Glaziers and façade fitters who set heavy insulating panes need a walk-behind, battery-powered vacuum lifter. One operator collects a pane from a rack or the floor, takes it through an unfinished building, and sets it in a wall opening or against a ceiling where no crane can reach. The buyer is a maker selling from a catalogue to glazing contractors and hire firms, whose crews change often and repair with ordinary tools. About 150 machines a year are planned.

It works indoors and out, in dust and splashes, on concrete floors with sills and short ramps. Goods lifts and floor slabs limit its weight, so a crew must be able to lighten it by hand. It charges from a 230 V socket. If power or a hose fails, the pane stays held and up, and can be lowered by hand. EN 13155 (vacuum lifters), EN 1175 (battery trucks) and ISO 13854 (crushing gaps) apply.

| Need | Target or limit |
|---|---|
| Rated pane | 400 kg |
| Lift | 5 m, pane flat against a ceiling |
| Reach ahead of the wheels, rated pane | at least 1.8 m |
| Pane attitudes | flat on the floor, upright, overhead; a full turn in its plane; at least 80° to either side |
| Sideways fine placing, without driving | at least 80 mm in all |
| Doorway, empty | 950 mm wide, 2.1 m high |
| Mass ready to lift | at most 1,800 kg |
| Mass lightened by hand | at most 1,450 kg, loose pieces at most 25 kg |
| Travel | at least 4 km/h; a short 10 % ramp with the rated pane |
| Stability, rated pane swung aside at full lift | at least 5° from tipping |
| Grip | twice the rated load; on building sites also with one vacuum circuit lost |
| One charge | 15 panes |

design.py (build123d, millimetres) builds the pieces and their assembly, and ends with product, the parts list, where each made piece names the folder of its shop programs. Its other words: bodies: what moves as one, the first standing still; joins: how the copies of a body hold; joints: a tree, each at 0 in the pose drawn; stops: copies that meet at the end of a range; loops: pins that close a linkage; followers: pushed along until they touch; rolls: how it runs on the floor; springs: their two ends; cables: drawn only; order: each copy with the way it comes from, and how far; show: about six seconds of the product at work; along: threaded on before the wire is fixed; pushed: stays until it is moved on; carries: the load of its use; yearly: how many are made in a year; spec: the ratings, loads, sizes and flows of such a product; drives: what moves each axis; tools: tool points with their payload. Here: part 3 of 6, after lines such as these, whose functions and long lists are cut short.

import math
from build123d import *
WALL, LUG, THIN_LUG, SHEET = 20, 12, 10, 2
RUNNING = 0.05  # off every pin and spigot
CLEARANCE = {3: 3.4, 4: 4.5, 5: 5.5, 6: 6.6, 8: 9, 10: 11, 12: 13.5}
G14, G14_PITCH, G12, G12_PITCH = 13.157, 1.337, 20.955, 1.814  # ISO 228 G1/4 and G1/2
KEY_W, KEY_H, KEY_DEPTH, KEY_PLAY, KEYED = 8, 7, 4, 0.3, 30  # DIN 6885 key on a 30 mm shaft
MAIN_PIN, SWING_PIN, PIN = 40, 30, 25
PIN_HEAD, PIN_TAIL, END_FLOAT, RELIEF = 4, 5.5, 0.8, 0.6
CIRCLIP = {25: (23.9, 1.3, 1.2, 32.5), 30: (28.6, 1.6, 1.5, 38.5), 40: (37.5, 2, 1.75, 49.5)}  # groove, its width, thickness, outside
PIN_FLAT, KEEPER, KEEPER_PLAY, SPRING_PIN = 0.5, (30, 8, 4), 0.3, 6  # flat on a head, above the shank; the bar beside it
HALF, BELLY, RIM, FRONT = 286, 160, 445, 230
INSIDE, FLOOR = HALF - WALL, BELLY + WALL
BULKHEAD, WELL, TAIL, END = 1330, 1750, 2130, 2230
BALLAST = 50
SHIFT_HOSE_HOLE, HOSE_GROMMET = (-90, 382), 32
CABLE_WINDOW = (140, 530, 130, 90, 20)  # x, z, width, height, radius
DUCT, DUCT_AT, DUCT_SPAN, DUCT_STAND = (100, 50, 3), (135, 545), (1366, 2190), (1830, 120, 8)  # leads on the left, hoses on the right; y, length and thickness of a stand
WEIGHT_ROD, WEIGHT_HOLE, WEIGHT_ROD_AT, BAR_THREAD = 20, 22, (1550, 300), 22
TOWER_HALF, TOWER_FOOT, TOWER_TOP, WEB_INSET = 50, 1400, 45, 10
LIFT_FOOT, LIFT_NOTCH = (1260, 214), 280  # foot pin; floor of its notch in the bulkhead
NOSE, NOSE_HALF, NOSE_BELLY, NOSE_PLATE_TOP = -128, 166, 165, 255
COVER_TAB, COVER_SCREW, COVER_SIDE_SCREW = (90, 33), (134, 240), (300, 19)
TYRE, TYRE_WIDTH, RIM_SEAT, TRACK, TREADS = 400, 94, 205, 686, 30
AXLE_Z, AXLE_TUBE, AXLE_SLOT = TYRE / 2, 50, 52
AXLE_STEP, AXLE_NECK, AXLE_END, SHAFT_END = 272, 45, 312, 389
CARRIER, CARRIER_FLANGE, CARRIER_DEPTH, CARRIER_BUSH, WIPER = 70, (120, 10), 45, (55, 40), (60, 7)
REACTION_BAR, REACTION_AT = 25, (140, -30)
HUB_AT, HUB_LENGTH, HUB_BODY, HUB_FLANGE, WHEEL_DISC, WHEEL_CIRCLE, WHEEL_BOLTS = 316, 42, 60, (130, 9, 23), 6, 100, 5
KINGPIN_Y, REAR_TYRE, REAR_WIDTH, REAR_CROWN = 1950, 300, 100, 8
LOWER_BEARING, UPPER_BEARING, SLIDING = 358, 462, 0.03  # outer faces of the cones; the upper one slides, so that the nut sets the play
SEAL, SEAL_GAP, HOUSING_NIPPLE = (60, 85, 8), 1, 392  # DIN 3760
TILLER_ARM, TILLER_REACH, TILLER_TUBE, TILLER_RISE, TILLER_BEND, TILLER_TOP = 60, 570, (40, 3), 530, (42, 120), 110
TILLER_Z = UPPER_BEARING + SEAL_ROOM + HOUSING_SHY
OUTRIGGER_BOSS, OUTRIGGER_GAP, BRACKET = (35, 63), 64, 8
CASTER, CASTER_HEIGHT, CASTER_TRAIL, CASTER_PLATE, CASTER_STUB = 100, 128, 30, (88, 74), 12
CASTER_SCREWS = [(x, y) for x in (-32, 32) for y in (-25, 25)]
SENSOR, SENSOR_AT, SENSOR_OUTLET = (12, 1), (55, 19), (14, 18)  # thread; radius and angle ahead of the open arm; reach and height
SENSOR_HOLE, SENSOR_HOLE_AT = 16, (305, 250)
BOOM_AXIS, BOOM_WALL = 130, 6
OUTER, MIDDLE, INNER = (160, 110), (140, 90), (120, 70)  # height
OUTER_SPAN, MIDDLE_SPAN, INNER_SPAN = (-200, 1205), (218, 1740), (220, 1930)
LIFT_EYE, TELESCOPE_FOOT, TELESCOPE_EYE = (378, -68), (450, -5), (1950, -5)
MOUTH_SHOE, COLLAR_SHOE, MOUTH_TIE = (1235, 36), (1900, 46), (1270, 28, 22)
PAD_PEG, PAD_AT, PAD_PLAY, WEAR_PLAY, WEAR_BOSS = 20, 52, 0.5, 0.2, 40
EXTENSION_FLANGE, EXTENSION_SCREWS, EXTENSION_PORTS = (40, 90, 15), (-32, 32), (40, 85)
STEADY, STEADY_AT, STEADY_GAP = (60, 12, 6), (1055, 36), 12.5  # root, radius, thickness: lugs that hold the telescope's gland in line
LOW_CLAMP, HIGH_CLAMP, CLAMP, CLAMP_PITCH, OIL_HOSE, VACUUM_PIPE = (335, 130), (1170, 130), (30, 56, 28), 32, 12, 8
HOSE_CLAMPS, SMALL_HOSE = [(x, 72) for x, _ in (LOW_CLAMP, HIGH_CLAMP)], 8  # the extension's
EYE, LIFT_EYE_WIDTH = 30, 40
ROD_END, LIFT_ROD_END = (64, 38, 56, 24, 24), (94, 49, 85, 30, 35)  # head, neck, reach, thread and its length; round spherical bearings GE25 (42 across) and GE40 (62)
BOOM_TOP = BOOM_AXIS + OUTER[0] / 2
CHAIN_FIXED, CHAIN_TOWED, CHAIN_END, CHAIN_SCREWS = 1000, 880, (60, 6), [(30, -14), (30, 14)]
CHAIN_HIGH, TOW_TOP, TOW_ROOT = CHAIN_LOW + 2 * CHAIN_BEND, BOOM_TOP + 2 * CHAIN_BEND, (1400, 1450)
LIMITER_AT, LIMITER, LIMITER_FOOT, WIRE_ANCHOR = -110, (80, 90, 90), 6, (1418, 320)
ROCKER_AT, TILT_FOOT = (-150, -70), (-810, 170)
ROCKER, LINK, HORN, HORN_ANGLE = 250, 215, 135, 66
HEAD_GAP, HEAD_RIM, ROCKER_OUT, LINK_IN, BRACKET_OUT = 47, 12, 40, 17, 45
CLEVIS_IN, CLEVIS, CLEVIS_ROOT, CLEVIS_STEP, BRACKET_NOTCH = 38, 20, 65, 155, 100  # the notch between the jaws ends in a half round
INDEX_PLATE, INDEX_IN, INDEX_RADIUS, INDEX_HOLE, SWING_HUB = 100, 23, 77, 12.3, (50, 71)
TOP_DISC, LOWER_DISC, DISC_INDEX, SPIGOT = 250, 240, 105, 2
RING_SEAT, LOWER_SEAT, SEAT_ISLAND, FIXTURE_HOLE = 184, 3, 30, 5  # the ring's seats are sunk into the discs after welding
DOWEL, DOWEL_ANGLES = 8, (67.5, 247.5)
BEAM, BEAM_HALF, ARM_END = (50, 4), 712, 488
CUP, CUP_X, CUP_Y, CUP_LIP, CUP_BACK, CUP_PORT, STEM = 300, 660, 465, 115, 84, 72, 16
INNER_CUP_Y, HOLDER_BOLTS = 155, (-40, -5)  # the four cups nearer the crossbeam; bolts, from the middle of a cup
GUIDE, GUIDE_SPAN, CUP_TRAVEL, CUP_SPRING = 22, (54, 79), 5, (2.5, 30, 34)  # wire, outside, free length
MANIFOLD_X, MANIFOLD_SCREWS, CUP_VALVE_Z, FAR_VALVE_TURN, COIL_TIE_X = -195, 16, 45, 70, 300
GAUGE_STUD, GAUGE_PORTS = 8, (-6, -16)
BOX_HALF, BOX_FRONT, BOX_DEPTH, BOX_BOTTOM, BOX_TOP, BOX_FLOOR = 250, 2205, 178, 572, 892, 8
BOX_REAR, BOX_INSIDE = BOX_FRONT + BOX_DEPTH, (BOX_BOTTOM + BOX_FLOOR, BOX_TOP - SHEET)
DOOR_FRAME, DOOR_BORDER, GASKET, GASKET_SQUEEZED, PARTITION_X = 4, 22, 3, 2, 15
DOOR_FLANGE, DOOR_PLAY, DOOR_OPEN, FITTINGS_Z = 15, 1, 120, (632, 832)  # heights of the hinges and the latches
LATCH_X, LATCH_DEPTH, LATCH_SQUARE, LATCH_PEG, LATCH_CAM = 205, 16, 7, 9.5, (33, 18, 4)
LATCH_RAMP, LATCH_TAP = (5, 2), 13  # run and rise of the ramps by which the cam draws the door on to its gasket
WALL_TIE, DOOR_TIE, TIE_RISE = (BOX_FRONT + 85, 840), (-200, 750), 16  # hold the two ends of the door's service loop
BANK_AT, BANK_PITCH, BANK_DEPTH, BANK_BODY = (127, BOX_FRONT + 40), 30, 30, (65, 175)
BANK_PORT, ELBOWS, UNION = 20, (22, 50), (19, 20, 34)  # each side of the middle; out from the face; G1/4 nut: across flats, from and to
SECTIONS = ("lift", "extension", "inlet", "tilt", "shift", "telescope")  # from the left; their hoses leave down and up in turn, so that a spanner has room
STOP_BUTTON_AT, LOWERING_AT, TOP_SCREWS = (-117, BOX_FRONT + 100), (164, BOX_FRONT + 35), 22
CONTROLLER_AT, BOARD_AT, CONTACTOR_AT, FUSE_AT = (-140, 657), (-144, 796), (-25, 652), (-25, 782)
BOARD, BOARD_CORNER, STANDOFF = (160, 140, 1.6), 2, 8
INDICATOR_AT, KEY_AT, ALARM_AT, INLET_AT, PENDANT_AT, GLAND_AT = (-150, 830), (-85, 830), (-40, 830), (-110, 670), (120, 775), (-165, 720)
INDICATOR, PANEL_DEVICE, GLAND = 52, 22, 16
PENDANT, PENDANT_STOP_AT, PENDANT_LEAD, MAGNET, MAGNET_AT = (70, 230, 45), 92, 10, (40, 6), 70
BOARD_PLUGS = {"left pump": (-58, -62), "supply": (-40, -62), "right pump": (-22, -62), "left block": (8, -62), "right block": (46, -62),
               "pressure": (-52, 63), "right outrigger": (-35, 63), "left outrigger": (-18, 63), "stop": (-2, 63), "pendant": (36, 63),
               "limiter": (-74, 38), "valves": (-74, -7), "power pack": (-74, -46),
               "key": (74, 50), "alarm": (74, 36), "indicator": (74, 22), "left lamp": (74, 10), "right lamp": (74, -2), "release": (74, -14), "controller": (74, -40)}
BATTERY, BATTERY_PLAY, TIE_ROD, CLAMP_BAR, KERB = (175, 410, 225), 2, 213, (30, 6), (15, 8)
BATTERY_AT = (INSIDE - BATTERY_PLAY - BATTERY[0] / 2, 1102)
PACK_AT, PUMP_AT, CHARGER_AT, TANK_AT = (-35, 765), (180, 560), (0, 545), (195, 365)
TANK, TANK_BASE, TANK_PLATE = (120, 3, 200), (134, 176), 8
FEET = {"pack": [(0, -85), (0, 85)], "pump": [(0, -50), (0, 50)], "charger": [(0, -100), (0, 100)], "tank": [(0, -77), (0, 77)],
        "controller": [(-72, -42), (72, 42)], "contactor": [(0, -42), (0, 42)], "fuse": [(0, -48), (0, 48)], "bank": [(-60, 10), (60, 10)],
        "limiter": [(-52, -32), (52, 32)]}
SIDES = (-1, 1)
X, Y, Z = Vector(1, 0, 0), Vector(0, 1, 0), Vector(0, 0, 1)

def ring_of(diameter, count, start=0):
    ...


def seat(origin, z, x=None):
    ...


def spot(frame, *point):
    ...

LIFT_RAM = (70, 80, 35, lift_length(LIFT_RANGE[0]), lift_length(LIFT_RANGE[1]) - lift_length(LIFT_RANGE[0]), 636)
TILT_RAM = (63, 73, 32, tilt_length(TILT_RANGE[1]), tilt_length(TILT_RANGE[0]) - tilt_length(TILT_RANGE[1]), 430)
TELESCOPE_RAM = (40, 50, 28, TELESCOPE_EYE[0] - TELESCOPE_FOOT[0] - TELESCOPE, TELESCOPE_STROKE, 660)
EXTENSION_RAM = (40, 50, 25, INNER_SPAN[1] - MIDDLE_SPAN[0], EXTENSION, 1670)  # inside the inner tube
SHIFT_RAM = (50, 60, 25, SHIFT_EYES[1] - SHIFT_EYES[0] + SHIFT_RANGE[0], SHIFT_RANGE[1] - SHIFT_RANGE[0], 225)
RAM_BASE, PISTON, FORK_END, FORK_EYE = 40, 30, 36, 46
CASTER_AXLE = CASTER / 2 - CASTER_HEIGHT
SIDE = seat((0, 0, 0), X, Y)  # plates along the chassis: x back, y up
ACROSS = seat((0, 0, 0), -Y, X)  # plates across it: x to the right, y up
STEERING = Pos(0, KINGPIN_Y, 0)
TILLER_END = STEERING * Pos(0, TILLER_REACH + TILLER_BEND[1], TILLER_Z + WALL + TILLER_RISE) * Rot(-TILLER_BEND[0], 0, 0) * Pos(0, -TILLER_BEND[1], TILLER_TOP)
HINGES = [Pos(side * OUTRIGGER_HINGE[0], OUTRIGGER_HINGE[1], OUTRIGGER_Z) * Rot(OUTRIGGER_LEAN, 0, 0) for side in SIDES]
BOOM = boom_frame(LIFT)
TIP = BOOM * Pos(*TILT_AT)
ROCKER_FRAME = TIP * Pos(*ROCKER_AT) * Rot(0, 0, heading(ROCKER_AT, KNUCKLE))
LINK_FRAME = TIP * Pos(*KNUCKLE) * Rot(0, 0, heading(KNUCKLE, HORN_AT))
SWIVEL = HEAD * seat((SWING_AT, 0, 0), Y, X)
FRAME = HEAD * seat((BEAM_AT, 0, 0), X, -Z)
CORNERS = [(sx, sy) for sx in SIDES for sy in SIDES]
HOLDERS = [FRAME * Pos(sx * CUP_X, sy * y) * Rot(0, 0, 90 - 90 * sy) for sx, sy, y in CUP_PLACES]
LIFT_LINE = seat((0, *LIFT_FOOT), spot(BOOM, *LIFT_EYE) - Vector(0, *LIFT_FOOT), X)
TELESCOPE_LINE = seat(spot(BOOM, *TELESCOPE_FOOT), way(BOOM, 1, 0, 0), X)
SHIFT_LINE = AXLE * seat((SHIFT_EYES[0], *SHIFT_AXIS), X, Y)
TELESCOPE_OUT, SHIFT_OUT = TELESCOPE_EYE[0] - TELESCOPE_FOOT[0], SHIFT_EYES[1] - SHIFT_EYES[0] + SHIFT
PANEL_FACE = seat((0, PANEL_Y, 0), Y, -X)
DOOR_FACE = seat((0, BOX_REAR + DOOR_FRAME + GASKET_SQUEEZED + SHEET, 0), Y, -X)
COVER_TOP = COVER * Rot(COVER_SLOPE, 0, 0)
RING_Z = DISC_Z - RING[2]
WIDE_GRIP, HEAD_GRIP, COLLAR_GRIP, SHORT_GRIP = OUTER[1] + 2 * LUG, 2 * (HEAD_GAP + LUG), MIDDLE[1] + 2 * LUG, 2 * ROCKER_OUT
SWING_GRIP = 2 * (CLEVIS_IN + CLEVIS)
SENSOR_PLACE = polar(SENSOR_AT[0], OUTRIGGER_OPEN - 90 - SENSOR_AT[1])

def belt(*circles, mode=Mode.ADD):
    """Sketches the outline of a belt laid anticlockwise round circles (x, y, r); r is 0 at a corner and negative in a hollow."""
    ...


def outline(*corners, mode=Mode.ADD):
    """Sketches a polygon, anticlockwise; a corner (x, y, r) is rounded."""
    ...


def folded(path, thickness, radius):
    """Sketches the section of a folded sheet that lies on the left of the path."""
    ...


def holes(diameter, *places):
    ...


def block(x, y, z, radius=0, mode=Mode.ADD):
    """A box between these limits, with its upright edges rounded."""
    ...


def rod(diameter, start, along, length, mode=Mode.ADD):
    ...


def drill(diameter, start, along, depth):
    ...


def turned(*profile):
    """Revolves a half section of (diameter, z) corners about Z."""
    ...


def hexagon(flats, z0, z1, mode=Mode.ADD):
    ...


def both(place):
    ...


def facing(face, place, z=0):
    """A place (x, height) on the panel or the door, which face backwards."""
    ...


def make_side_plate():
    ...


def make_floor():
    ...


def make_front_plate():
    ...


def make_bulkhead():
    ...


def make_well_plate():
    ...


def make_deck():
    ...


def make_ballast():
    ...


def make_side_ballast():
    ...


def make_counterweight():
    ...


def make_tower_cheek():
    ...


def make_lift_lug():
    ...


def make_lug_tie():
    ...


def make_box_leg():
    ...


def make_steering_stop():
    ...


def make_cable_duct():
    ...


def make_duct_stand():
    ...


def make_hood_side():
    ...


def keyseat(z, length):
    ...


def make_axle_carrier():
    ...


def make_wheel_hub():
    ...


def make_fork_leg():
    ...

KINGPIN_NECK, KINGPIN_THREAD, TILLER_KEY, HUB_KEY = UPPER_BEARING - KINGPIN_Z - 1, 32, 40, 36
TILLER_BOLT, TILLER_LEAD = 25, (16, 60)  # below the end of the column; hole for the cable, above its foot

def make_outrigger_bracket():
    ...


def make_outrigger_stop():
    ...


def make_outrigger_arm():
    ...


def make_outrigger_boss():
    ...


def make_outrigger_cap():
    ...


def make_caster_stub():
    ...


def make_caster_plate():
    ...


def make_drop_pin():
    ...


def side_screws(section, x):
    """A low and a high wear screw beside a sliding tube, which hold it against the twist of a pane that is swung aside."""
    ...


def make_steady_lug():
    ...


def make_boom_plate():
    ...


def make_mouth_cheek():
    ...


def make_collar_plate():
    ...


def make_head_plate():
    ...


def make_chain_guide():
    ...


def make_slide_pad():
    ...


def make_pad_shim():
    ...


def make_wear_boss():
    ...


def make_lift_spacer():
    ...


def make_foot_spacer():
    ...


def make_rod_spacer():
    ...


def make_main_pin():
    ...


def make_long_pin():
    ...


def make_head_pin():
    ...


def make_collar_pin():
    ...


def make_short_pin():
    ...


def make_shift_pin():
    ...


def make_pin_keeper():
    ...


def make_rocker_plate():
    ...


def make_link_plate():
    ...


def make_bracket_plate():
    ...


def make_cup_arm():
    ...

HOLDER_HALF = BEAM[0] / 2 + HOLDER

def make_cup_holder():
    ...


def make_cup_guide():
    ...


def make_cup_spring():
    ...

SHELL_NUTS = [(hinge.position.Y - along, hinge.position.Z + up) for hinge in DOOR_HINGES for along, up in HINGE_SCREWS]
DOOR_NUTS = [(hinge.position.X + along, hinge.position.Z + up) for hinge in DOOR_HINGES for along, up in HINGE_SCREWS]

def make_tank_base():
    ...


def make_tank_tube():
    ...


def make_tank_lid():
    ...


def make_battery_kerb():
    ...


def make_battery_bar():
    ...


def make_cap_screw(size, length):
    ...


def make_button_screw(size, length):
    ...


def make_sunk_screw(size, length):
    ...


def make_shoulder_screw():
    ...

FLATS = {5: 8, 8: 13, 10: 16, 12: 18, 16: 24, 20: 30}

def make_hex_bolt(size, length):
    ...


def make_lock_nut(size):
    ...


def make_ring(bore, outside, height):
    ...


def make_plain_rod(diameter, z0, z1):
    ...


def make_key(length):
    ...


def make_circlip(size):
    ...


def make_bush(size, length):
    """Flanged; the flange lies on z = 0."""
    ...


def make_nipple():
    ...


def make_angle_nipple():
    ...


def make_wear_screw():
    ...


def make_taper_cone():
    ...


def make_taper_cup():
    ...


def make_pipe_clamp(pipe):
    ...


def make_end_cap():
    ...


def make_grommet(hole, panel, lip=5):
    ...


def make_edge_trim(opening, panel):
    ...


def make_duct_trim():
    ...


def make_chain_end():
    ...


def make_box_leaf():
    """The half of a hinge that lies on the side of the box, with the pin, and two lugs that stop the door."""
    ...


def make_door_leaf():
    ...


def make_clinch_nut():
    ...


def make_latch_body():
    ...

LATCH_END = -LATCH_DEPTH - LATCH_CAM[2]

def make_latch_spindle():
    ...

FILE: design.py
def make_latch_cam():
    (reach, width, thickness), grip, root = LATCH_CAM, -SHEET - GASKET_SQUEEZED - DOOR_FRAME, -LATCH_DEPTH - 0.1
    (run, rise), half = LATCH_RAMP, LATCH_SQUARE / 2 + 0.05
    with BuildPart() as part:
        with BuildSketch(Plane.XZ):
            folded([(reach, grip), (20, grip), (12, root), (-width / 2, root)], thickness, 1)
            outline((reach, grip - rise), (reach, grip), (reach - run, grip), mode=Mode.SUBTRACT)
        extrude(amount=width / 2, both=True)
        with BuildSketch(Plane.YZ):
            outline((width / 2, grip - rise), (width / 2, grip), (width / 2 - run, grip))
            mirror(about=Plane.YZ)
        extrude(amount=reach, mode=Mode.SUBTRACT)
        block((-half, half), (-half, half), (LATCH_END - 1, 0), mode=Mode.SUBTRACT)
    return part.part


def make_tie_mount():
    with BuildPart() as part:
        block((-12.5, 12.5), (-12.5, 12.5), (0, 4), 2)
        rod(27, (0, -2, TIE_RISE), Y, 4)
        drill(24, (0, -2, TIE_RISE), Y, 4)
    return part.part


def make_gland():
    with BuildPart() as part:
        turned((0, -8), (GLAND, -8), (GLAND, 0), (15.2, 0), (15.2, 5.5), (21.2, 5.5), (21.2, 19), (20.1, 20.1), (15.2, 25), (0, 25))
        hexagon(19, 0, 3.5)
        drill(10, (0, 0, -8), Z, 33)
    return part.part


def make_gland_nut():
    with BuildPart() as part:
        hexagon(FLATS[GLAND], 0, 8)
        drill(GLAND, (0, 0, 0), Z, 8)
    return part.part


def make_standoff():
    with BuildPart() as part:
        hexagon(5.5, 0, STANDOFF)
        rod(3, (0, 0, 0), -Z, 5)
        drill(3, (0, 0, STANDOFF), -Z, 6)
    return part.part


# Bought units


def barrel_body(ram):
    """The honed tube and gland of a cylinder, along z from its foot pin."""
    bore, outside, piston_rod, _, stroke, end = ram
    floor, roof = RAM_BASE, RAM_BASE + stroke + PISTON
    turned((0, RAM_BASE - 14), (outside - 6, RAM_BASE - 14), (outside, RAM_BASE - 11), (outside, end - 28), (outside + 6, end - 28), (outside + 6, end - 2), (outside + 2, end),
           (piston_rod + 0.1, end), (piston_rod + 0.1, roof), (bore, roof), (bore, floor), (0, floor))


def eye(outside, width, pin, neck, reach):
    rod(outside, (-width / 2, 0, 0), X, width)
    rod(neck, (0, 0, 0), Z if reach > 0 else -Z, abs(reach))
    drill(pin, (-width, 0, 0), X, 2 * width)


def fork_end(toward):
    near, far = sorted((0, toward * 30))
    block((-FORK_END / 2, FORK_END / 2), (-FORK_EYE / 2, FORK_EYE / 2), (near, far))
    rod(FORK_EYE, (-FORK_END / 2, 0, 0), X, FORK_END)
    block((-LUG / 2 - 0.25, LUG / 2 + 0.25), (-30, 30), (-24, 24), mode=Mode.SUBTRACT)
    drill(PIN, (-FORK_END, 0, 0), X, 2 * FORK_END)


LIFT_VALVE = (70, 140, 40)  # along the barrel; height


def make_lift_barrel():
    wall, gland, (low, high, height) = LIFT_RAM[1] / 2, LIFT_RAM[5], LIFT_VALVE
    with BuildPart() as part:
        barrel_body(LIFT_RAM)
        eye(62, OUTER[1] - 1, MAIN_PIN, 50, RAM_BASE - 5)
        rod(28, (0, 4 - wall, gland - 50), -Y, 8)
        block((-35, 35), (-wall - height, 6 - wall), (low, high), 3)  # counterbalance valve
        rod(22, (0, -wall - height, low + 20), -Y, 35)  # pressure sensor
    return part.part


def make_banjo():
    """The plated fitting on a cylinder's gland port, with its outlet to -x."""
    with BuildPart() as part:
        rod(26, (0, 0, 0), Z, 18)
        hexagon(22, 18, 25)
        rod(12, (0, 0, 9), -X, 32)
        rod(17, (-32, 0, 9), -X, 30)
    return part.part


def make_telescope_barrel():
    wall, gland = TELESCOPE_RAM[1] / 2, TELESCOPE_RAM[5]
    along, above = (steady - foot for steady, foot in zip(STEADY_AT, TELESCOPE_FOOT))
    with BuildPart() as part:
        barrel_body(TELESCOPE_RAM)
        eye(46, EYE, PIN, 28, RAM_BASE - 5)
        rod(22, (wall - 3, 0, gland - 45), X, 15)
        block((wall - 2, wall + 28), (-16, 16), (130, 190), 3)  # load-holding valve
        block((-LUG / 2, LUG / 2), (wall - 2, above + 10), (along - 20, along + 20))  # steady, slotted so that the foot pin takes the thrust
        with BuildSketch(Plane((0, above, along), x_dir=Z, z_dir=X)):
            SlotOverall(14, 8.2)
        extrude(amount=LUG, both=True, mode=Mode.SUBTRACT)
    return part.part


def extension_flange(z):
    width, height, thickness = EXTENSION_FLANGE
    block((-width / 2, width / 2), (-height / 2, height / 2), (z, z + thickness), 4)
    for y in EXTENSION_SCREWS:
        drill(10, (0, y, z), Z, thickness)


EXTENSION_VALVE = 48  # its top, above the axis


def make_extension_barrel():
    wall, gland = EXTENSION_RAM[1] / 2, EXTENSION_RAM[5]
    half_high, half_wide = (size / 2 - BOOM_WALL - PAD_PLAY for size in INNER)
    with BuildPart() as part:
        barrel_body(EXTENSION_RAM)
        extension_flange(0)
        rod(36, (0, 0, 10), Z, RAM_BASE - 15)
        block((-15, 15), (wall - 4, EXTENSION_VALVE), (EXTENSION_PORTS[0] - 18, EXTENSION_PORTS[1] + 18), 3)  # load-holding valve
        rod(10, (0, wall + 7, EXTENSION_PORTS[1]), Z, gland - 20 - EXTENSION_PORTS[1])
        block((-half_wide, half_wide), (-half_high, half_high), (gland - 30, gland - 5), BOOM_WALL + 1)  # guide
        drill(EXTENSION_RAM[2] + 0.1, (0, 0, gland), -Z, 40)
    return part.part


def make_tilt_barrel():
    wall, gland = TILT_RAM[1] / 2, TILT_RAM[5]
    with BuildPart() as part:
        barrel_body(TILT_RAM)
        eye(48, 2 * HEAD_GAP - 1, PIN, 40, RAM_BASE - 5)
        block((-22, 22), (wall - 2, wall + 42), (115, 180), 3)  # double counterbalance valve
        block((-14, 14), (wall - 2, wall + 42), (gland - 62, gland - 32), 3)
    return part.part

def make_shift_barrel():
    wall, gland = SHIFT_RAM[1] / 2, SHIFT_RAM[5]
    with BuildPart() as part:
        barrel_body(SHIFT_RAM)
        fork_end(1)
        block((-5, 25), (wall - 6, wall + 14), (gland - 75, gland - 30), 2)
    return part.part


def piston_rod(ram, shoulder):
    """Piston and rod, below the pin of the rod end."""
    bore, _, diameter, closed, _, _ = ram
    foot = RAM_BASE - closed
    turned((0, foot), (bore - 0.1, foot), (bore - 0.1, foot + PISTON), (diameter, foot + PISTON), (diameter, -shoulder), (0, -shoulder))


def make_threaded_rod(ram, end):
    _, _, reach, size, length = end
    with BuildPart() as part:
        piston_rod(ram, reach)
        rod(size, (0, 0, -reach), Z, length)
    return part.part


def make_shift_rod():
    with BuildPart() as part:
        piston_rod(SHIFT_RAM, 28)
        fork_end(-1)
    return part.part


def make_extension_rod():
    with BuildPart() as part:
        piston_rod(EXTENSION_RAM, EXTENSION_FLANGE[2])
        extension_flange(-EXTENSION_FLANGE[2])
    return part.part


def make_rod_end(end, width, pin):
    head, neck, reach, size, length = end
    with BuildPart() as part:
        eye(head, width, pin, width - 0.5, -reach)
        rod(neck, (0, 0, -reach), Z, reach - head / 2 + 5)
        drill(size, (0, 0, -reach), Z, length + 2)
    return part.part


MOTOR_Z, MOTOR_END = 75, 375  # above the axle, behind it


def make_transaxle():
    with BuildPart() as part:
        rod(136, (-45, 0, 0), X, 90)
        block((-42, 42), (0, 85), (-20, MOTOR_Z + 45), 8)
        rod(130, (0, 80, MOTOR_Z), Y, 250)
        rod(105, (0, 330, MOTOR_Z), Y, MOTOR_END - 330)
        block((-18, 18), (60, REACTION_AT[0]), (REACTION_AT[1] - 20, REACTION_AT[1] + 20))
        rod(48, (-25, *REACTION_AT), X, 50)
        drill(REACTION_BAR + 0.1, (-30, *REACTION_AT), X, 60)
        for side in SIDES:
            rod(AXLE_TUBE - 0.1, (0, 0, 0), side * X, AXLE_STEP)
            rod(AXLE_NECK - RUNNING, (0, 0, 0), side * X, AXLE_STEP + WALL - 1)
            rod(AXLE_NECK - 3, (0, 0, 0), side * X, AXLE_END)
            drill(35.1, (side * 20, 0, 0), side * X, AXLE_END)
            drill(42.1, (side * 20, 0, 0), side * X, 15.1)
    return part.part


def make_half_shaft():
    keyed, thread = KEYED - RUNNING, HUB_AT + HUB_LENGTH - 1
    with BuildPart() as part:
        turned((0, 20.05), (42, 20.05), (42, 35.05), (35, 35.05), (35, HUB_AT), (keyed, HUB_AT), (keyed, thread), (20, thread), (20, SHAFT_END - 1), (18, SHAFT_END), (0, SHAFT_END))
        keyseat(HUB_AT + HUB_LENGTH / 2, HUB_KEY)
    return part.part


def make_axle_nut():
    with BuildPart() as part:
        hexagon(60, 0, 13)
        drill(AXLE_NECK - 3, (0, 0, 0), Z, 13)
    return part.part


def make_front_tyre():
    radius, half, tread = TYRE / 2, TYRE_WIDTH / 2, 39
    with BuildPart() as part:
        with BuildSketch(Plane.XZ):
            outline((RIM_SEAT / 2, 12 - half), (radius - 58, -half, 40), (radius - 22, -half, 40), (radius, -tread, 12), (radius, tread, 12), (radius - 22, half, 40),
                    (radius - 58, half, 40), (RIM_SEAT / 2, half - 12))
        carcass = revolve(axis=Axis.Z, mode=Mode.PRIVATE)
        with BuildSketch(Plane.YZ.offset(radius - 9), mode=Mode.PRIVATE) as groove:
            folded([(0, -half - 5), (0, -27), (9, -14), (0, -4), (9, 6), (0, 18), (9, 28), (9, half + 5)], 6, 0)
        cutter = extrude(groove.sketch, 12, dir=X, mode=Mode.PRIVATE)
        add(carcass.cut(*[Rot(0, 0, 360 * (k + 0.5) / TREADS) * cutter for k in range(TREADS)]), clean=False)
    return part.part


def make_front_rim():
    half, near = TYRE_WIDTH / 2 - 12, HUB_AT + HUB_FLANGE[2] - TRACK / 2
    inside = RIM_SEAT - 8
    with BuildPart() as part:
        turned((HUB_BODY + 0.3, near), (inside, near), (inside, -half), (RIM_SEAT, -half), (RIM_SEAT, half), (inside, half), (inside, near + WHEEL_DISC), (HUB_BODY + 0.3, near + WHEEL_DISC))
        for place in ring_of(WHEEL_CIRCLE, WHEEL_BOLTS):
            drill(CLEARANCE[12], (*place, near), Z, WHEEL_DISC)
    return part.part


def make_rear_tyre():
    half = REAR_WIDTH / 2
    with BuildPart() as part:
        with BuildSketch(Plane.XZ):
            with BuildLine():
                edge = REAR_TYRE / 2 - REAR_CROWN
                Polyline((edge, half), (110, half), (110, -half), (edge, -half))
                ThreePointArc((edge, -half), (REAR_TYRE / 2, 0), (edge, half))
            make_face()
        revolve(axis=Axis.Z)
    return part.part


def make_rear_centre():
    half, hub = REAR_WIDTH / 2, OUTER[1] / 2 - 0.5
    with BuildPart() as part:
        turned((PIN, -hub), (70, -hub), (76, -8), (200, -8), (204, -half), (220, -half), (220, half), (204, half), (200, 8), (76, 8), (70, hub), (PIN, hub))
    return part.part


def make_caster_top():
    with BuildPart() as part:
        block((4 - CASTER_PLATE[0] / 2, CASTER_PLATE[0] / 2 - 4), (3 - CASTER_PLATE[1] / 2, CASTER_PLATE[1] / 2 - 3), (-4, 0), 9)
        turned((0, -4), (50, -4), (50, -14), (16, -14), (16, -22), (30, -22), (30, -26), (0, -26))
        for place in CASTER_SCREWS:
            drill(CLEARANCE[8], place, -Z, 4)
    return part.part


def make_caster_fork():
    with BuildPart() as part:
        with BuildSketch(Plane.YZ):
            belt((-CASTER_TRAIL, CASTER_AXLE, 14), (24, -22, 0), (24, -14.1, 0), (-26, -14.1, 0))
        extrude(amount=24, both=True)
        block((-20, 20), (-60, 60), (-CASTER_HEIGHT, -21.9), mode=Mode.SUBTRACT)
        drill(16.1, (0, 0, 0), -Z, 30)
        rod(12, (-31, -CASTER_TRAIL, CASTER_AXLE), X, 62)
    return part.part


def make_caster_wheel():
    with BuildPart() as part:
        with BuildSketch(Plane.XZ):
            outline((6.05, -19.8), (16, -19.8), (18, -8), (34, -8), (36, -16), (CASTER / 2, -16, 11), (CASTER / 2, 16, 11), (36, 16), (34, 8), (18, 8), (16, 19.8), (6.05, 19.8))
        revolve(axis=Axis.Z)
    return part.part


def make_tiller_head():
    with BuildPart() as part:
        with BuildSketch(Plane.XZ):
            outline((-30, -10), (30, -10), (135, 25, 20), (100, 90, 30), (75, 205, 20), (-75, 205, 20), (-100, 90, 30), (-135, 25, 20))
        extrude(amount=24, both=True)
        for side in SIDES:
            with BuildLine(Plane.XZ) as loop:
                FilletPolyline((side * 50, 8), (side * 150, 25), (side * 200, 150), (side * 160, 200), (side * 60, 188), radius=42)
            with BuildSketch(Plane(loop.line @ 0, z_dir=loop.line % 0)):
                Circle(13)
            sweep(path=loop.line)
        block((-45, 45), (-18, 18), (200, 222), 8)  # belly switch
        block((-27, 27), (-27, 27), (-55, -5), 8)
        drill(TILLER_TUBE[0] + 0.2, (0, 0, 0), -Z, 60)
        drill(CLEARANCE[8], (-30, 0, -TILLER_BOLT), X, 60)
    return part.part


CUP_DISC, CUP_FACE, STRAINER, STRAINER_GRIP = CUP_BACK + 8, CUP_LIP - 9, (20, 2), 0.8


def make_cup_pad():
    with BuildPart() as part:
        turned((0, CUP_DISC), (250, CUP_DISC), (CUP, CUP_LIP - 4), (CUP, CUP_LIP), (CUP - 8, CUP_LIP), (268, CUP_FACE), (0, CUP_FACE))
        drill(STRAINER[0], (CUP_PORT, 0, CUP_DISC), Z, CUP_LIP)
    return part.part


def make_cup_strainer():
    with BuildPart() as part:
        with BuildSketch():
            Circle((STRAINER[0] + STRAINER_GRIP) / 2)
            holes(2, (0, 0), *ring_of(7, 6), *ring_of(14, 12))
        extrude(amount=-STRAINER[1])
    return part.part


STEM_END = 32


def make_cup_disc():
    with BuildPart() as part:
        turned((0, STEM_END), (STEM - 2, STEM_END), (STEM, STEM_END + 1), (STEM, GUIDE_SPAN[0] - 0.5), (STEM - 0.1, GUIDE_SPAN[0] - 0.5), (STEM - 0.1, CUP_BACK), (214, CUP_BACK), (230, CUP_DISC), (0, CUP_DISC))
        drill(G14, (CUP_PORT, 0, CUP_BACK), Z, CUP_DISC)
    return part.part


CUP_VALVE_END, BANJO_SEAT = 95, CUP_VALVE_Z - 8


def make_cup_valve():
    with BuildPart() as part:
        rod(19, (0, 0, CUP_BACK), -Z, CUP_BACK - BANJO_SEAT)
        rod(11, (0, 0, CUP_VALVE_Z), X, CUP_VALVE_END)
        rod(19, (38, 0, CUP_VALVE_Z), X, 40)
        rod(9, (60, 0, CUP_VALVE_Z), -Z, 18)
        block((55, 65), (-15, 15), (CUP_VALVE_Z - 28, CUP_VALVE_Z - 16), 3)
        drill(G14 + 0.2, (0, 0, 0), Z, CUP_BACK)
    return part.part


def make_banjo_bolt():
    with BuildPart() as part:
        rod(G14, (0, 0, BANJO_SEAT), Z, CUP_DISC - 1 - BANJO_SEAT)
        hexagon(17, BANJO_SEAT - 5, BANJO_SEAT)
        drill(7, (0, 0, CUP_DISC), -Z, CUP_DISC - BANJO_SEAT - 3)
    return part.part


def make_gauge():
    with BuildPart() as part:
        turned((0, -10), (GAUGE_STUD, -10), (GAUGE_STUD, 0), (48, 0), (54, 4), (54, 24), (50, 27), (46, 27), (46, 25), (0, 25))
        for x in GAUGE_PORTS:
            rod(8, (x, 0, 10), Y, 32)
    return part.part


def make_manifold():
    with BuildPart() as part:
        block((-22, 22), (-16, 16), (0, 16), 3)
        for side in SIDES:
            drill(CLEARANCE[4], (side * MANIFOLD_SCREWS, 0, 0), Z, 16)
    return part.part


def foot_plate(name, x, y, thickness, size):
    block((-x, x), (-y, y), (0, thickness), 4)
    for place in FEET[name]:
        drill(CLEARANCE[size], place, Z, thickness)


FOOT = 4
POSTS, POST = [(55, -165), (-55, -165)], 14
FUSE_STUDS = (30, 55, 80)  # charger, drives, relay board


def make_battery():
    width, length, height = BATTERY
    with BuildPart() as part:
        block((-width / 2, width / 2), (-length / 2, length / 2), (0, height), 8)
        for place in POSTS:
            rod(18, (*place, height), Z, POST)
            drill(8, (*place, height + POST), -Z, 12)
    return part.part


def make_battery_cushion():
    with BuildPart() as part:
        with BuildSketch():
            RectangleRounded(BATTERY[0] + 2 * BATTERY_PLAY, BATTERY[1] + 2 * BATTERY_PLAY, 8 + BATTERY_PLAY)
            RectangleRounded(*BATTERY[:2], 8, mode=Mode.SUBTRACT)
        extrude(amount=KERB[1])
    return part.part


def make_terminal_fuse():
    with BuildPart() as part:
        block((-10, 10), (-10, FUSE_STUDS[-1] + 12), (0, 3), 3)
        drill(CLEARANCE[8], (0, 0, 0), Z, 3)
        for y in FUSE_STUDS:
            block((-10, 10), (y - 10, y + 10), (3, 14), 2)
            rod(13, (0, y, 14), Z, 12)
    return part.part


def make_power_pack():
    with BuildPart() as part:
        foot_plate("pack", 28, 100, FOOT, 10)
        block((-28, 28), (-65, 65), (FOOT, 180), 4)
        rod(127, (-28, 0, 110), -X, 185)
        block((-150, -90), (-25, 25), (168, 215), 8)
        block((28, 290), (-100, 100), (12, 232), 18)
        rod(44, (220, 0, 232), Z, 22)
    return part.part


def make_vacuum_pump():
    with BuildPart() as part:
        foot_plate("pump", 45, 60, FOOT, 6)
        block((-40, 10), (-36, 36), (FOOT, 110), 10)
        rod(62, (0, 0, 42), X, 75)
    return part.part


VALVE_BLOCK = 55


def make_vacuum_block():
    with BuildPart() as part:
        rod(G12, (0, 0, 0), -Z, 12)
        hexagon(27, 0, 10)
        block((-35, 35), (-30, 30), (10, VALVE_BLOCK), 4)
        rod(30, (0, -30, 33), -Y, 28)
    return part.part


def make_charger():
    with BuildPart() as part:
        foot_plate("charger", 75, 110, FOOT, 6)
        block((-75, 75), (-88, 88), (FOOT, 62), 6)
        for x in range(-60, 61, 20):
            block((x - 1.5, x + 1.5), (-80, 80), (62, 74))
    return part.part


def make_controller():
    with BuildPart() as part:
        foot_plate("controller", 80, 50, FOOT, 5)
        block((-62, 62), (-48, 48), (FOOT, 42), 6)
        for x in (-45, -15, 15, 45):
            rod(14, (x, -25, 42), Z, 8)
    return part.part


def make_contactor():
    with BuildPart() as part:
        foot_plate("contactor", 25, 50, FOOT, 5)
        block((-24, 24), (-32, 32), (FOOT, 50), 8)
        for y in (-16, 16):
            rod(12, (0, y, 50), Z, 10)
    return part.part


def make_fuse_holder():
    with BuildPart() as part:
        foot_plate("fuse", 16, 56, FOOT, 5)
        block((-15, 15), (-40, 40), (FOOT, 26), 3)
        for y in (-30, 30):
            rod(12, (0, y, 26), Z, 10)
    return part.part


def bank_port(section, lane):
    """A port in the face towards the door, the corner of its elbow, and the way that its hose leaves; lane -1 has the short elbow."""
    k = SECTIONS.index(section)
    leaves = Z if k % 2 else -Z
    port = Vector(BANK_PITCH * (k - (len(SECTIONS) - 1) / 2), BANK_DEPTH, sum(BANK_BODY) / 2) - leaves * lane * BANK_PORT
    return port, port + Y * ELBOWS[lane > 0], leaves


BANK_PLUG = (-32, 17, BANK_BODY[1] + 17)


def make_valve_bank():
    half, (low, high), (flats, nut, end) = BANK_PITCH * len(SECTIONS) / 2, BANK_BODY, UNION
    with BuildPart() as part:
        block((-half, half), (-BANK_DEPTH, BANK_DEPTH), BANK_BODY, 3)
        block((BANK_PLUG[0], half), (0, BANK_DEPTH), (high, high + 30), 3)  # junction box of the solenoids
        for x, y in FEET["bank"]:
            block((x - 12, x + 12), (y - 10, y + 10), (0, low), 3)
            drill(8, (x, y), Z, 16)
        for section in SECTIONS:
            x = bank_port(section, 1)[0].X
            rod(28, (x, -15, high), Z, 55)  # on the inlet: shuts the bleed that keeps every move at a creep
            if section != "inlet":
                rod(28, (x, -15, low), -Z, 55)
            for lane in SIDES:
                port, corner, leaves = bank_port(section, lane)
                rod(flats, port, Y, 8)
                rod(14, port, Y, ELBOWS[lane > 0] + 8)
                rod(12, corner, leaves, nut)
                with BuildSketch(Plane(corner + leaves * nut, x_dir=X, z_dir=leaves)):
                    RegularPolygon(flats / 2, 6, major_radius=False)
                extrude(amount=end - nut)
    return part.part


WIRE_OUTLET = (45, -HEAD_GRIP / 2 - 2.5, WIRE_ANCHOR[1] - BOOM_TOP)


def make_load_limiter():
    (length, width, height), (nose, side, level) = LIMITER, WIRE_OUTLET
    with BuildPart() as part:
        foot_plate("limiter", 62, 42, LIMITER_FOOT, 6)
        block((-length / 2, length / 2), (-width / 2, width / 2), (LIMITER_FOOT, height), 6)
        block((-length / 2, 1 - length / 2), (-30, 30), (45, 80), mode=Mode.SUBTRACT)  # display
        rod(90, (0, 1 - width / 2, level - 40), -Y, 26)  # drum of the draw wire
        rod(8, (0, side, level), X, nose)
    return part.part


def make_outrigger_sensor():
    reach, height = SENSOR_OUTLET
    with BuildPart() as part:
        rod(SENSOR[0], (0, 0, -BRACKET), Z, BRACKET + height + 7)
        hexagon(17, 0, 4)
        rod(7, (0, 0, height), X, reach)
    return part.part


def lid_unit(depth):
    """A unit that hangs under the lid on two screws, with a threaded socket for its knob or lever."""
    with BuildPart() as part:
        block((-30, 30), (-25, 25), (-depth, 0), 5)
        rod(15, (0, 0, 0), Z, 10)
        drill(8, (0, 0, 10), -Z, 14)
        for side in SIDES:
            drill(5, (side * TOP_SCREWS, 0, 0), -Z, 12)
    return part.part


STOP_DEPTH, LOWERING_DEPTH = 80, 45


def make_stop_switch():
    return lid_unit(STOP_DEPTH)


def make_lowering_valve():
    return lid_unit(LOWERING_DEPTH)


def make_stop_knob():
    with BuildPart() as part:
        turned((0, -10), (8, -10), (8, 0), (18, 0), (26, 12), (30, 30), (55, 34), (55, 42), (46, 46), (0, 46))
    return part.part


def make_lowering_lever():
    lean = Vector(4, 0, 3).normalized()
    with BuildPart() as part:
        turned((0, -10), (8, -10), (8, 0), (14, 0), (14, 20), (10, 24), (10, 85), (0, 85))
        rod(18, Vector(0, 0, 80) - lean * 8, lean, 60)
    return part.part


def make_panel_device(size, height):
    """Snaps into the door from outside."""
    with BuildPart() as part:
        turned((0, -40), (size, -40), (size, -12), (size + 1.4, -SHEET - 0.05), (size, -SHEET - 0.05), (size, 0), (size + 7, 0), (size + 7, 4), (size + 3, height), (0, height))
        drill(size - 3, (0, 0, -40), Z, 2)
    return part.part


def make_pendant():
    width, length, depth = PENDANT
    with BuildPart() as part:
        block((-width / 2, width / 2), (-length / 2, length / 2), (0, depth), 12)
        with BuildSketch(Plane.XY.offset(depth)):
            with Locations(*[(side * 15, 30 - 26 * row) for side in SIDES for row in range(6)], (0, 56)):
                Circle(10)
        extrude(amount=4)
        block((width / 2 - 3, width / 2 + 5), (-30, 60), (12, depth - 12), 2)  # enabling bar
        drill(20.1, (0, PENDANT_STOP_AT, depth), -Z, 3)
        drill(24.1, (0, PENDANT_STOP_AT, depth - 3), -Z, 3)
        for side in SIDES:
            drill(MAGNET[0] + 0.1, (0, side * MAGNET_AT, 0), Z, MAGNET[1])
    return part.part


def make_pendant_stop():
    with BuildPart() as part:
        turned((0, -6), (24, -6), (24, -3), (20, -3), (20, 10), (36, 13), (36, 19), (28, 23), (0, 23))
    return part.part


def pair(inside, thickness):
    """Where two plates start that stand this far to each side of a middle plane."""
    return inside, -inside - thickness


def ends(frame, half):
    """Both ends of something, each facing outwards."""
    return [frame * Pos(0, 0, half), frame * Rot(180, 0, 0) * Pos(0, 0, half)]


def inward(frame, half):
    return [end * Rot(180, 0, 0) for end in ends(frame, half)]


def tube_faces(section, x):
    """Top, bottom, left and right; the last two stand upright."""
    high, wide = (size / 2 for size in section)
    return [BOOM * Pos(x, BOOM_AXIS) * seat(out * half, out, along) for out, half, along in ((Y, high, X), (-Y, high, X), (Z, wide, Y), (-Z, wide, Y))]


def side_screw_tips(section, x):
    """Two on the left, then two on the right."""
    return [BOOM * Pos(*place) * seat(out * section[1] / 2, out, X) for out in (Z, -Z) for place in side_screws(section, x)]


def on_top(x, y):
    """A place on the boom that faces up."""
    return BOOM * seat((x, y, 0), Y, X)


# Every headed pin: its piece, size, grip, body and place
REAR_AXLE = STEERING * seat((0, 0, REAR_TYRE / 2), -X)
SHIFT_FOOT, SHIFT_EYE = seat(SHIFT_LINE.position, -Y), seat(spot(SHIFT_LINE, 0, 0, SHIFT_OUT), -Y)
PINS = {
    "lift foot": ("Main pin", MAIN_PIN, WIDE_GRIP, "chassis", seat((0, *LIFT_FOOT), -X, -Y)),
    "pivot": ("Main pin", MAIN_PIN, WIDE_GRIP, "boom", BOOM),
    "lift eye": ("Main pin", MAIN_PIN, WIDE_GRIP, "boom", BOOM * Pos(*LIFT_EYE)),
    "rear axle": ("Long pin", PIN, WIDE_GRIP, "fork", REAR_AXLE),
    "telescope foot": ("Long pin", PIN, WIDE_GRIP, "boom", BOOM * Pos(*TELESCOPE_FOOT)),
    "mouth shoe": ("Long pin", PIN, WIDE_GRIP, "boom", BOOM * Pos(*MOUTH_SHOE)),
    "collar shoe": ("Collar pin", PIN, COLLAR_GRIP, "middle", BOOM * Pos(*COLLAR_SHOE)),
    "telescope eye": ("Collar pin", PIN, COLLAR_GRIP, "middle", BOOM * Pos(*TELESCOPE_EYE)),
    "tilt": ("Head pin", PIN, HEAD_GRIP, "inner", TIP),
    "rocker": ("Head pin", PIN, HEAD_GRIP, "inner", TIP * Pos(*ROCKER_AT)),
    "tilt foot": ("Head pin", PIN, HEAD_GRIP, "inner", TIP * Pos(*TILT_FOOT)),
    "knuckle": ("Short pin", PIN, SHORT_GRIP, "rocker", ROCKER_FRAME * Pos(ROCKER, 0) * Rot(0, 0, 90)),
    "left hinge": ("Short pin", PIN, SHORT_GRIP, "chassis", HINGES[0]),
    "right hinge": ("Short pin", PIN, SHORT_GRIP, "chassis", HINGES[1]),
    "shift foot": ("Shift pin", PIN, FORK_END, "axle", SHIFT_FOOT),
    "shift eye": ("Shift pin", PIN, FORK_END, "chassis", SHIFT_EYE),
    "swing": ("Swing pin", SWING_PIN, SWING_GRIP, "bracket", SWIVEL * Rot(180, 0, 0)),
}
GREASED = {"Main pin": (1, -1), "Long pin": (1, -1), "Collar pin": (1, -1), "Head pin": (1, -1), "Swing pin": (1,)}
KEPT = {"lift foot": "Lift lug-1", "pivot": "Boom plate-1", "lift eye": "Boom plate-1", "tilt": "Head plate-1", "rocker": "Head plate-1", "tilt foot": "Head plate-1",
        "knuckle": "Rocker plate-1"}  # pins that a keeper stops from turning, and the plate that it is welded to
ANGLED = "lift foot"  # lies between the batteries, so its nipples point up
NIPPLES = [(key, end) for key, pin in PINS.items() for end in GREASED.get(pin[0], ()) if key != ANGLED]


def pin_places(piece):
    return [place for name, _, _, _, place in PINS.values() if name == piece]


def clip_places(size):
    return [place * Pos(0, 0, -grip / 2 - END_FLOAT) for _, diameter, grip, _, place in PINS.values() if diameter == size]


def keeper_place(key):
    _, size, grip, _, place = PINS[key]
    return place * Pos(0, size / 2 + PIN_FLAT + KEEPER_PLAY + KEEPER[1] / 2, grip / 2)


def nipple_place(key, end):
    _, _, grip, _, place = PINS[key]
    return ends(place, grip / 2 + (PIN_HEAD if end > 0 else PIN_TAIL))[end < 0]


BRACKETS = [HINGES[0] * Rot(0, 180, 0), HINGES[1]]
BARS = [seat((0, REACTION_AT[0], AXLE_Z + REACTION_AT[1]), X), seat((0, *WEIGHT_ROD_AT), X)]
BAR_ENDS = ends(BARS[0], NOSE_HALF) + ends(BARS[1], HALF)
BEARINGS = [STEERING * Pos(0, 0, LOWER_BEARING), STEERING * Pos(0, 0, UPPER_BEARING) * Rot(180, 0, 0)]
PAD_FACES = [face for section, span in ((MIDDLE, MIDDLE_SPAN), (INNER, INNER_SPAN)) for face in tube_faces(section, span[0] + PAD_AT)]
ANCHOR, CAP = BOOM * seat((MIDDLE_SPAN[0], BOOM_AXIS, 0), -X, Y), BOOM * seat((INNER_SPAN[1], BOOM_AXIS, 0), X, Y)
STEADY_ENDS = ends(BOOM * Pos(*STEADY_AT), STEADY_GAP / 2 + STEADY[2])
LIFT_PORT = LIFT_LINE * seat((0, -LIFT_RAM[1] / 2 - 4, LIFT_RAM[5] - 50), -Y, Z)
TELESCOPE_PORT = TELESCOPE_LINE * seat((TELESCOPE_RAM[1] / 2 + 12, 0, TELESCOPE_RAM[5] - 45), X, Z)
TILLER = STEERING * Pos(0, 0, TILLER_Z) * Rot(0, 0, 90)
HUB_FOOT = TILLER * Pos(0, 0, UPPER_BEARING - TILLER_Z)
TILLER_BOLT_ENDS = ends(TILLER_END * seat((0, 0, -TILLER_BOLT), X), 27)
ON_KEY = seat((KEYED / 2 - KEY_DEPTH, 0, 0), X, Z)
CLAMPS = [ends(BOOM * Pos(*place), WIDE_GRIP / 2) for place in (LOW_CLAMP, HIGH_CLAMP)]
SMALL_CLAMPS = [ends(BOOM * Pos(*place), WIDE_GRIP / 2)[1] for place in HOSE_CLAMPS]
CHAIN_ENDS, LOAD_LIMITER = [on_top(CHAIN_FIXED, BOOM_TOP), on_top(CHAIN_TOWED, TOW_TOP)], on_top(LIMITER_AT, BOOM_TOP)
DUCTS = [Pos(x, sum(DUCT_SPAN) / 2, z) * ACROSS for x, z in both(DUCT_AT)]
SENSORS = [hinge * Pos(*place, OUTRIGGER_GAP / 2 + BRACKET) * Rot(0, 0, 90 + 90 * side) for hinge, place, side in zip(HINGES, both(SENSOR_PLACE), SIDES)]
HORN_FRAME = LINK_FRAME * Pos(LINK, 0)
SWING_LOCK = SWIVEL * Pos(-INDEX_RADIUS, 0, CLEVIS_IN + CLEVIS)
TURN_LOCK = FRAME * Pos(0, DISC_INDEX, RING_Z - LUG) * Rot(180, 0, 0)
STOP_DOG = FRAME * Pos(0, 0, RING_Z + LOWER_SEAT)
SWING_THREAD, TURN_THREAD = CLEVIS + 1, 28
HOLDER_BOLT_ENDS = [ends(holder * seat((0, y, 0), X, Y), HOLDER_HALF) for holder in HOLDERS for y in HOLDER_BOLTS]
CAPS = [FRAME * seat(side * BEAM_HALF * X, side * X, Y) for side in SIDES] + [FRAME * seat((sx * CUP_X, sy * ARM_END, 0), sy * Y, X) for sx, sy in CORNERS]
MANIFOLD = FRAME * seat((MANIFOLD_X, -BEAM[0] / 2, 0), -Y, X)
COVER_SCREWS = [seat((x, NOSE - SHEET, z), -Y) for x, z in both(COVER_SCREW)] + ends(COVER_TOP * seat((0, COVER_SIDE_SCREW[0], -COVER_SIDE_SCREW[1]), -X), NOSE_HALF + SHEET)
TANKS, PUMPS, BATTERIES = ([Pos(*place, FLOOR) for place in both(where)] for where in (TANK_AT, PUMP_AT, BATTERY_AT))
TANK_TOP = 2 * TANK_PLATE + TANK[2]
PACK, CHARGER, BANK = Pos(*PACK_AT, FLOOR), Pos(*CHARGER_AT, FLOOR), Pos(*BANK_AT, BOX_BOTTOM + BOX_FLOOR)
TIES = [battery * Pos(0, end * TIE_ROD, BATTERY[2] + CLAMP_BAR[1]) for battery in BATTERIES for end in SIDES]
STOP_BUTTON, LOWERING = Pos(*STOP_BUTTON_AT, BOX_TOP - SHEET), Pos(*LOWERING_AT, BOX_TOP - SHEET)
RELAY_BOARD, HANDSET = facing(PANEL_FACE, BOARD_AT, STANDOFF), facing(DOOR_FACE, PENDANT_AT)
PLUS_POST = BATTERIES[0] * Pos(*POSTS[1], BATTERY[2] + POST)
DOOR_INSIDE = DOOR_FACE * Pos(0, 0, -SHEET)
LATCHES = [facing(DOOR_FACE, (LATCH_X, z)) * Rot(0, 0, 180) for z in FITTINGS_Z]
HINGE_HOLES = [seat((-BOX_HALF, *place), -X) for place in SHELL_NUTS] + [facing(DOOR_FACE, place) for place in DOOR_NUTS]

TIE_MOUNTS = [seat((SHEET - BOX_HALF, *WALL_TIE), X, -Z), seat((spot(RELAY_BOARD, *BOARD_PLUGS["pendant"]).X, WALL_TIE[0], BOX_INSIDE[1]), -Z, X), facing(DOOR_INSIDE, DOOR_TIE) * Rot(180, 0, 0)]
CONTROLLER, CONTACTOR, FUSE = (facing(PANEL_FACE, place) for place in (CONTROLLER_AT, CONTACTOR_AT, FUSE_AT))

if __name__ == "__main__":
    side_plate, ballast, side_ballast, counterweight = make_side_plate(), make_ballast(), make_side_ballast(), make_counterweight()
    tower_cheek, lift_lug, box_leg, steering_stop, hood_side = make_tower_cheek(), make_lift_lug(), make_box_leg(), make_steering_stop(), make_hood_side()
    axle_carrier, wheel_hub, half_shaft, front_tyre, front_rim = make_axle_carrier(), make_wheel_hub(), make_half_shaft(), make_front_tyre(), make_front_rim()
    fork_leg, taper_cone, taper_cup = make_fork_leg(), make_taper_cone(), make_taper_cup()
    outrigger_bracket, outrigger_stop, outrigger_arm, outrigger_boss = make_outrigger_bracket(), make_outrigger_stop(), make_outrigger_arm(), make_outrigger_boss()
    outrigger_cap, caster_stub, caster_plate, drop_pin = make_outrigger_cap(), make_caster_stub(), make_caster_plate(), make_drop_pin()
    caster_top, caster_fork, caster_wheel = make_caster_top(), make_caster_fork(), make_caster_wheel()
    boom_plate, mouth_cheek, collar_plate, head_plate = make_boom_plate(), make_mouth_cheek(), make_collar_plate(), make_head_plate()
    wear_screw, pipe_clamp, vacuum_clamp = make_wear_screw(), make_pipe_clamp(OIL_HOSE), make_pipe_clamp(VACUUM_PIPE)
    slide_pad, pad_shim, steady_lug, port_grommet = make_slide_pad(), make_pad_shim(), make_steady_lug(), make_grommet(HOSE_GROMMET, BOOM_WALL, 3)
    lug_tie, pin_keeper, banjo, lip_seal, lamp = make_lug_tie(), make_pin_keeper(), make_banjo(), make_ring(*SEAL), make_panel_device(PANEL_DEVICE, 12)
    lift_spacer, foot_spacer, rod_spacer = make_lift_spacer(), make_foot_spacer(), make_rod_spacer()
    main_pin, long_pin, collar_pin, head_pin, short_pin, shift_pin = make_main_pin(), make_long_pin(), make_collar_pin(), make_head_pin(), make_short_pin(), make_shift_pin()
    rocker_plate, link_plate, bracket_plate, rod_end = make_rocker_plate(), make_link_plate(), make_bracket_plate(), make_rod_end(ROD_END, EYE, PIN)
    cup_arm, cup_holder, cup_guide, cup_spring, end_cap = make_cup_arm(), make_cup_holder(), make_cup_guide(), make_cup_spring(), make_end_cap()
    cup_pad, cup_strainer, cup_disc, cup_valve, banjo_bolt = make_cup_pad(), make_cup_strainer(), make_cup_disc(), make_cup_valve(), make_banjo_bolt()
    tank_base, tank_tube, tank_lid, vacuum_block, vacuum_pump = make_tank_base(), make_tank_tube(), make_tank_lid(), make_vacuum_block(), make_vacuum_pump()
    battery, battery_bar, standoff, nipple = make_battery(), make_battery_bar(), make_standoff(), make_nipple()
    battery_kerb, magnet = make_battery_kerb(), make_plain_rod(MAGNET[0], 0, MAGNET[1])
    wear_boss, angle_nipple, edge_trim, battery_cushion = make_wear_boss(), make_angle_nipple(), make_edge_trim(CABLE_WINDOW, WALL), make_battery_cushion()
    cable_duct, duct_stand, duct_trim, chain_guide, chain_end = make_cable_duct(), make_duct_stand(), make_duct_trim(), make_chain_guide(), make_chain_end()
    box_leaf, door_leaf, clinch_nut, tie_mount = make_box_leaf(), make_door_leaf(), make_clinch_nut(), make_tie_mount()
    latch_body, latch_spindle, latch_cam = make_latch_body(), make_latch_spindle(), make_latch_cam()
    outrigger_sensor, sensor_grommet, hose_clamp = make_outrigger_sensor(), make_grommet(SENSOR_HOLE, WALL, 3), make_pipe_clamp(SMALL_HOSE)
    circlip = {size: make_circlip(size) for size in CIRCLIP}
    pivot_bush, rocker_bush, link_bush, swing_bush = make_bush(MAIN_PIN, 26), make_bush(PIN, 21.5), make_bush(PIN, 11.5), make_bush(SWING_PIN, 26)
    axle_bush, wiper = make_ring(AXLE_TUBE, *CARRIER_BUSH), make_ring(AXLE_TUBE - 0.1, *WIPER)
    bar_washer, washer_m20, hub_key = make_ring(11, 34, 3), make_ring(21, 37, 3), make_key(HUB_KEY)
    nut_m8, nut_m16, nut_m20 = make_lock_nut(8), make_lock_nut(16), make_lock_nut(20)
    cap = {size: make_cap_screw(*size) for size in ((3, 6), (4, 20), (5, 6), (5, 10), (6, 12), (6, 30), (8, 20), (8, 25), (10, 20), (10, 30))}
    button = {size: make_button_screw(*size) for size in ((5, 10), (5, 12), (6, 12))}
    bolt = {size: make_hex_bolt(*size) for size in ((8, 12), (8, 20), (8, 40), (8, 55), (8, 65), (8, 75), (10, 20), (12, 20))}
    sunk_screw, tie_rod, dowel = make_sunk_screw(10, 25), make_plain_rod(8, -260, 0), make_plain_rod(DOWEL, 0, 20)
    dog_screw = make_shoulder_screw()

    assembly = Compound(children=[
        Pos(0, 0, BELLY) * make_floor(),  # Floor-1
        *[Pos(x, 0, 0) * SIDE * side_plate for x in (-HALF, INSIDE)],  # Side plate
        Pos(0, FRONT + WALL, 0) * ACROSS * make_front_plate(),  # Front plate-1
        Pos(0, BULKHEAD + WALL, 0) * ACROSS * make_bulkhead(),  # Bulkhead-1
        *[Pos(x, BULKHEAD + WALL, z) * ACROSS * edge_trim for x, z in both(CABLE_WINDOW)],  # Edge trim
        Pos(SHIFT_HOSE_HOLE[0], FRONT + WALL, SHIFT_HOSE_HOLE[1]) * ACROSS * make_grommet(HOSE_GROMMET, WALL, 3),  # Hose grommet-1
        Pos(0, WELL + WALL, (FLOOR + RIM - WALL) / 2) * ACROSS * make_well_plate(),  # Well plate-1
        Pos(0, KINGPIN_Y, RIM - WALL) * make_deck(),  # Deck-1
        *[Pos(0, y, (BELLY + RIM) / 2) * ACROSS * ballast for y in (TAIL + BALLAST, END)],  # Ballast
        *[Pos(x, KINGPIN_Y, (FLOOR + RIM - WALL) / 2) * SIDE * side_ballast for x in (-INSIDE, INSIDE - BALLAST)],  # Side ballast
        *[Pos(x, 0, 0) * SIDE * tower_cheek for x in (-TOWER_HALF, TOWER_HALF - LUG)],  # Tower cheek
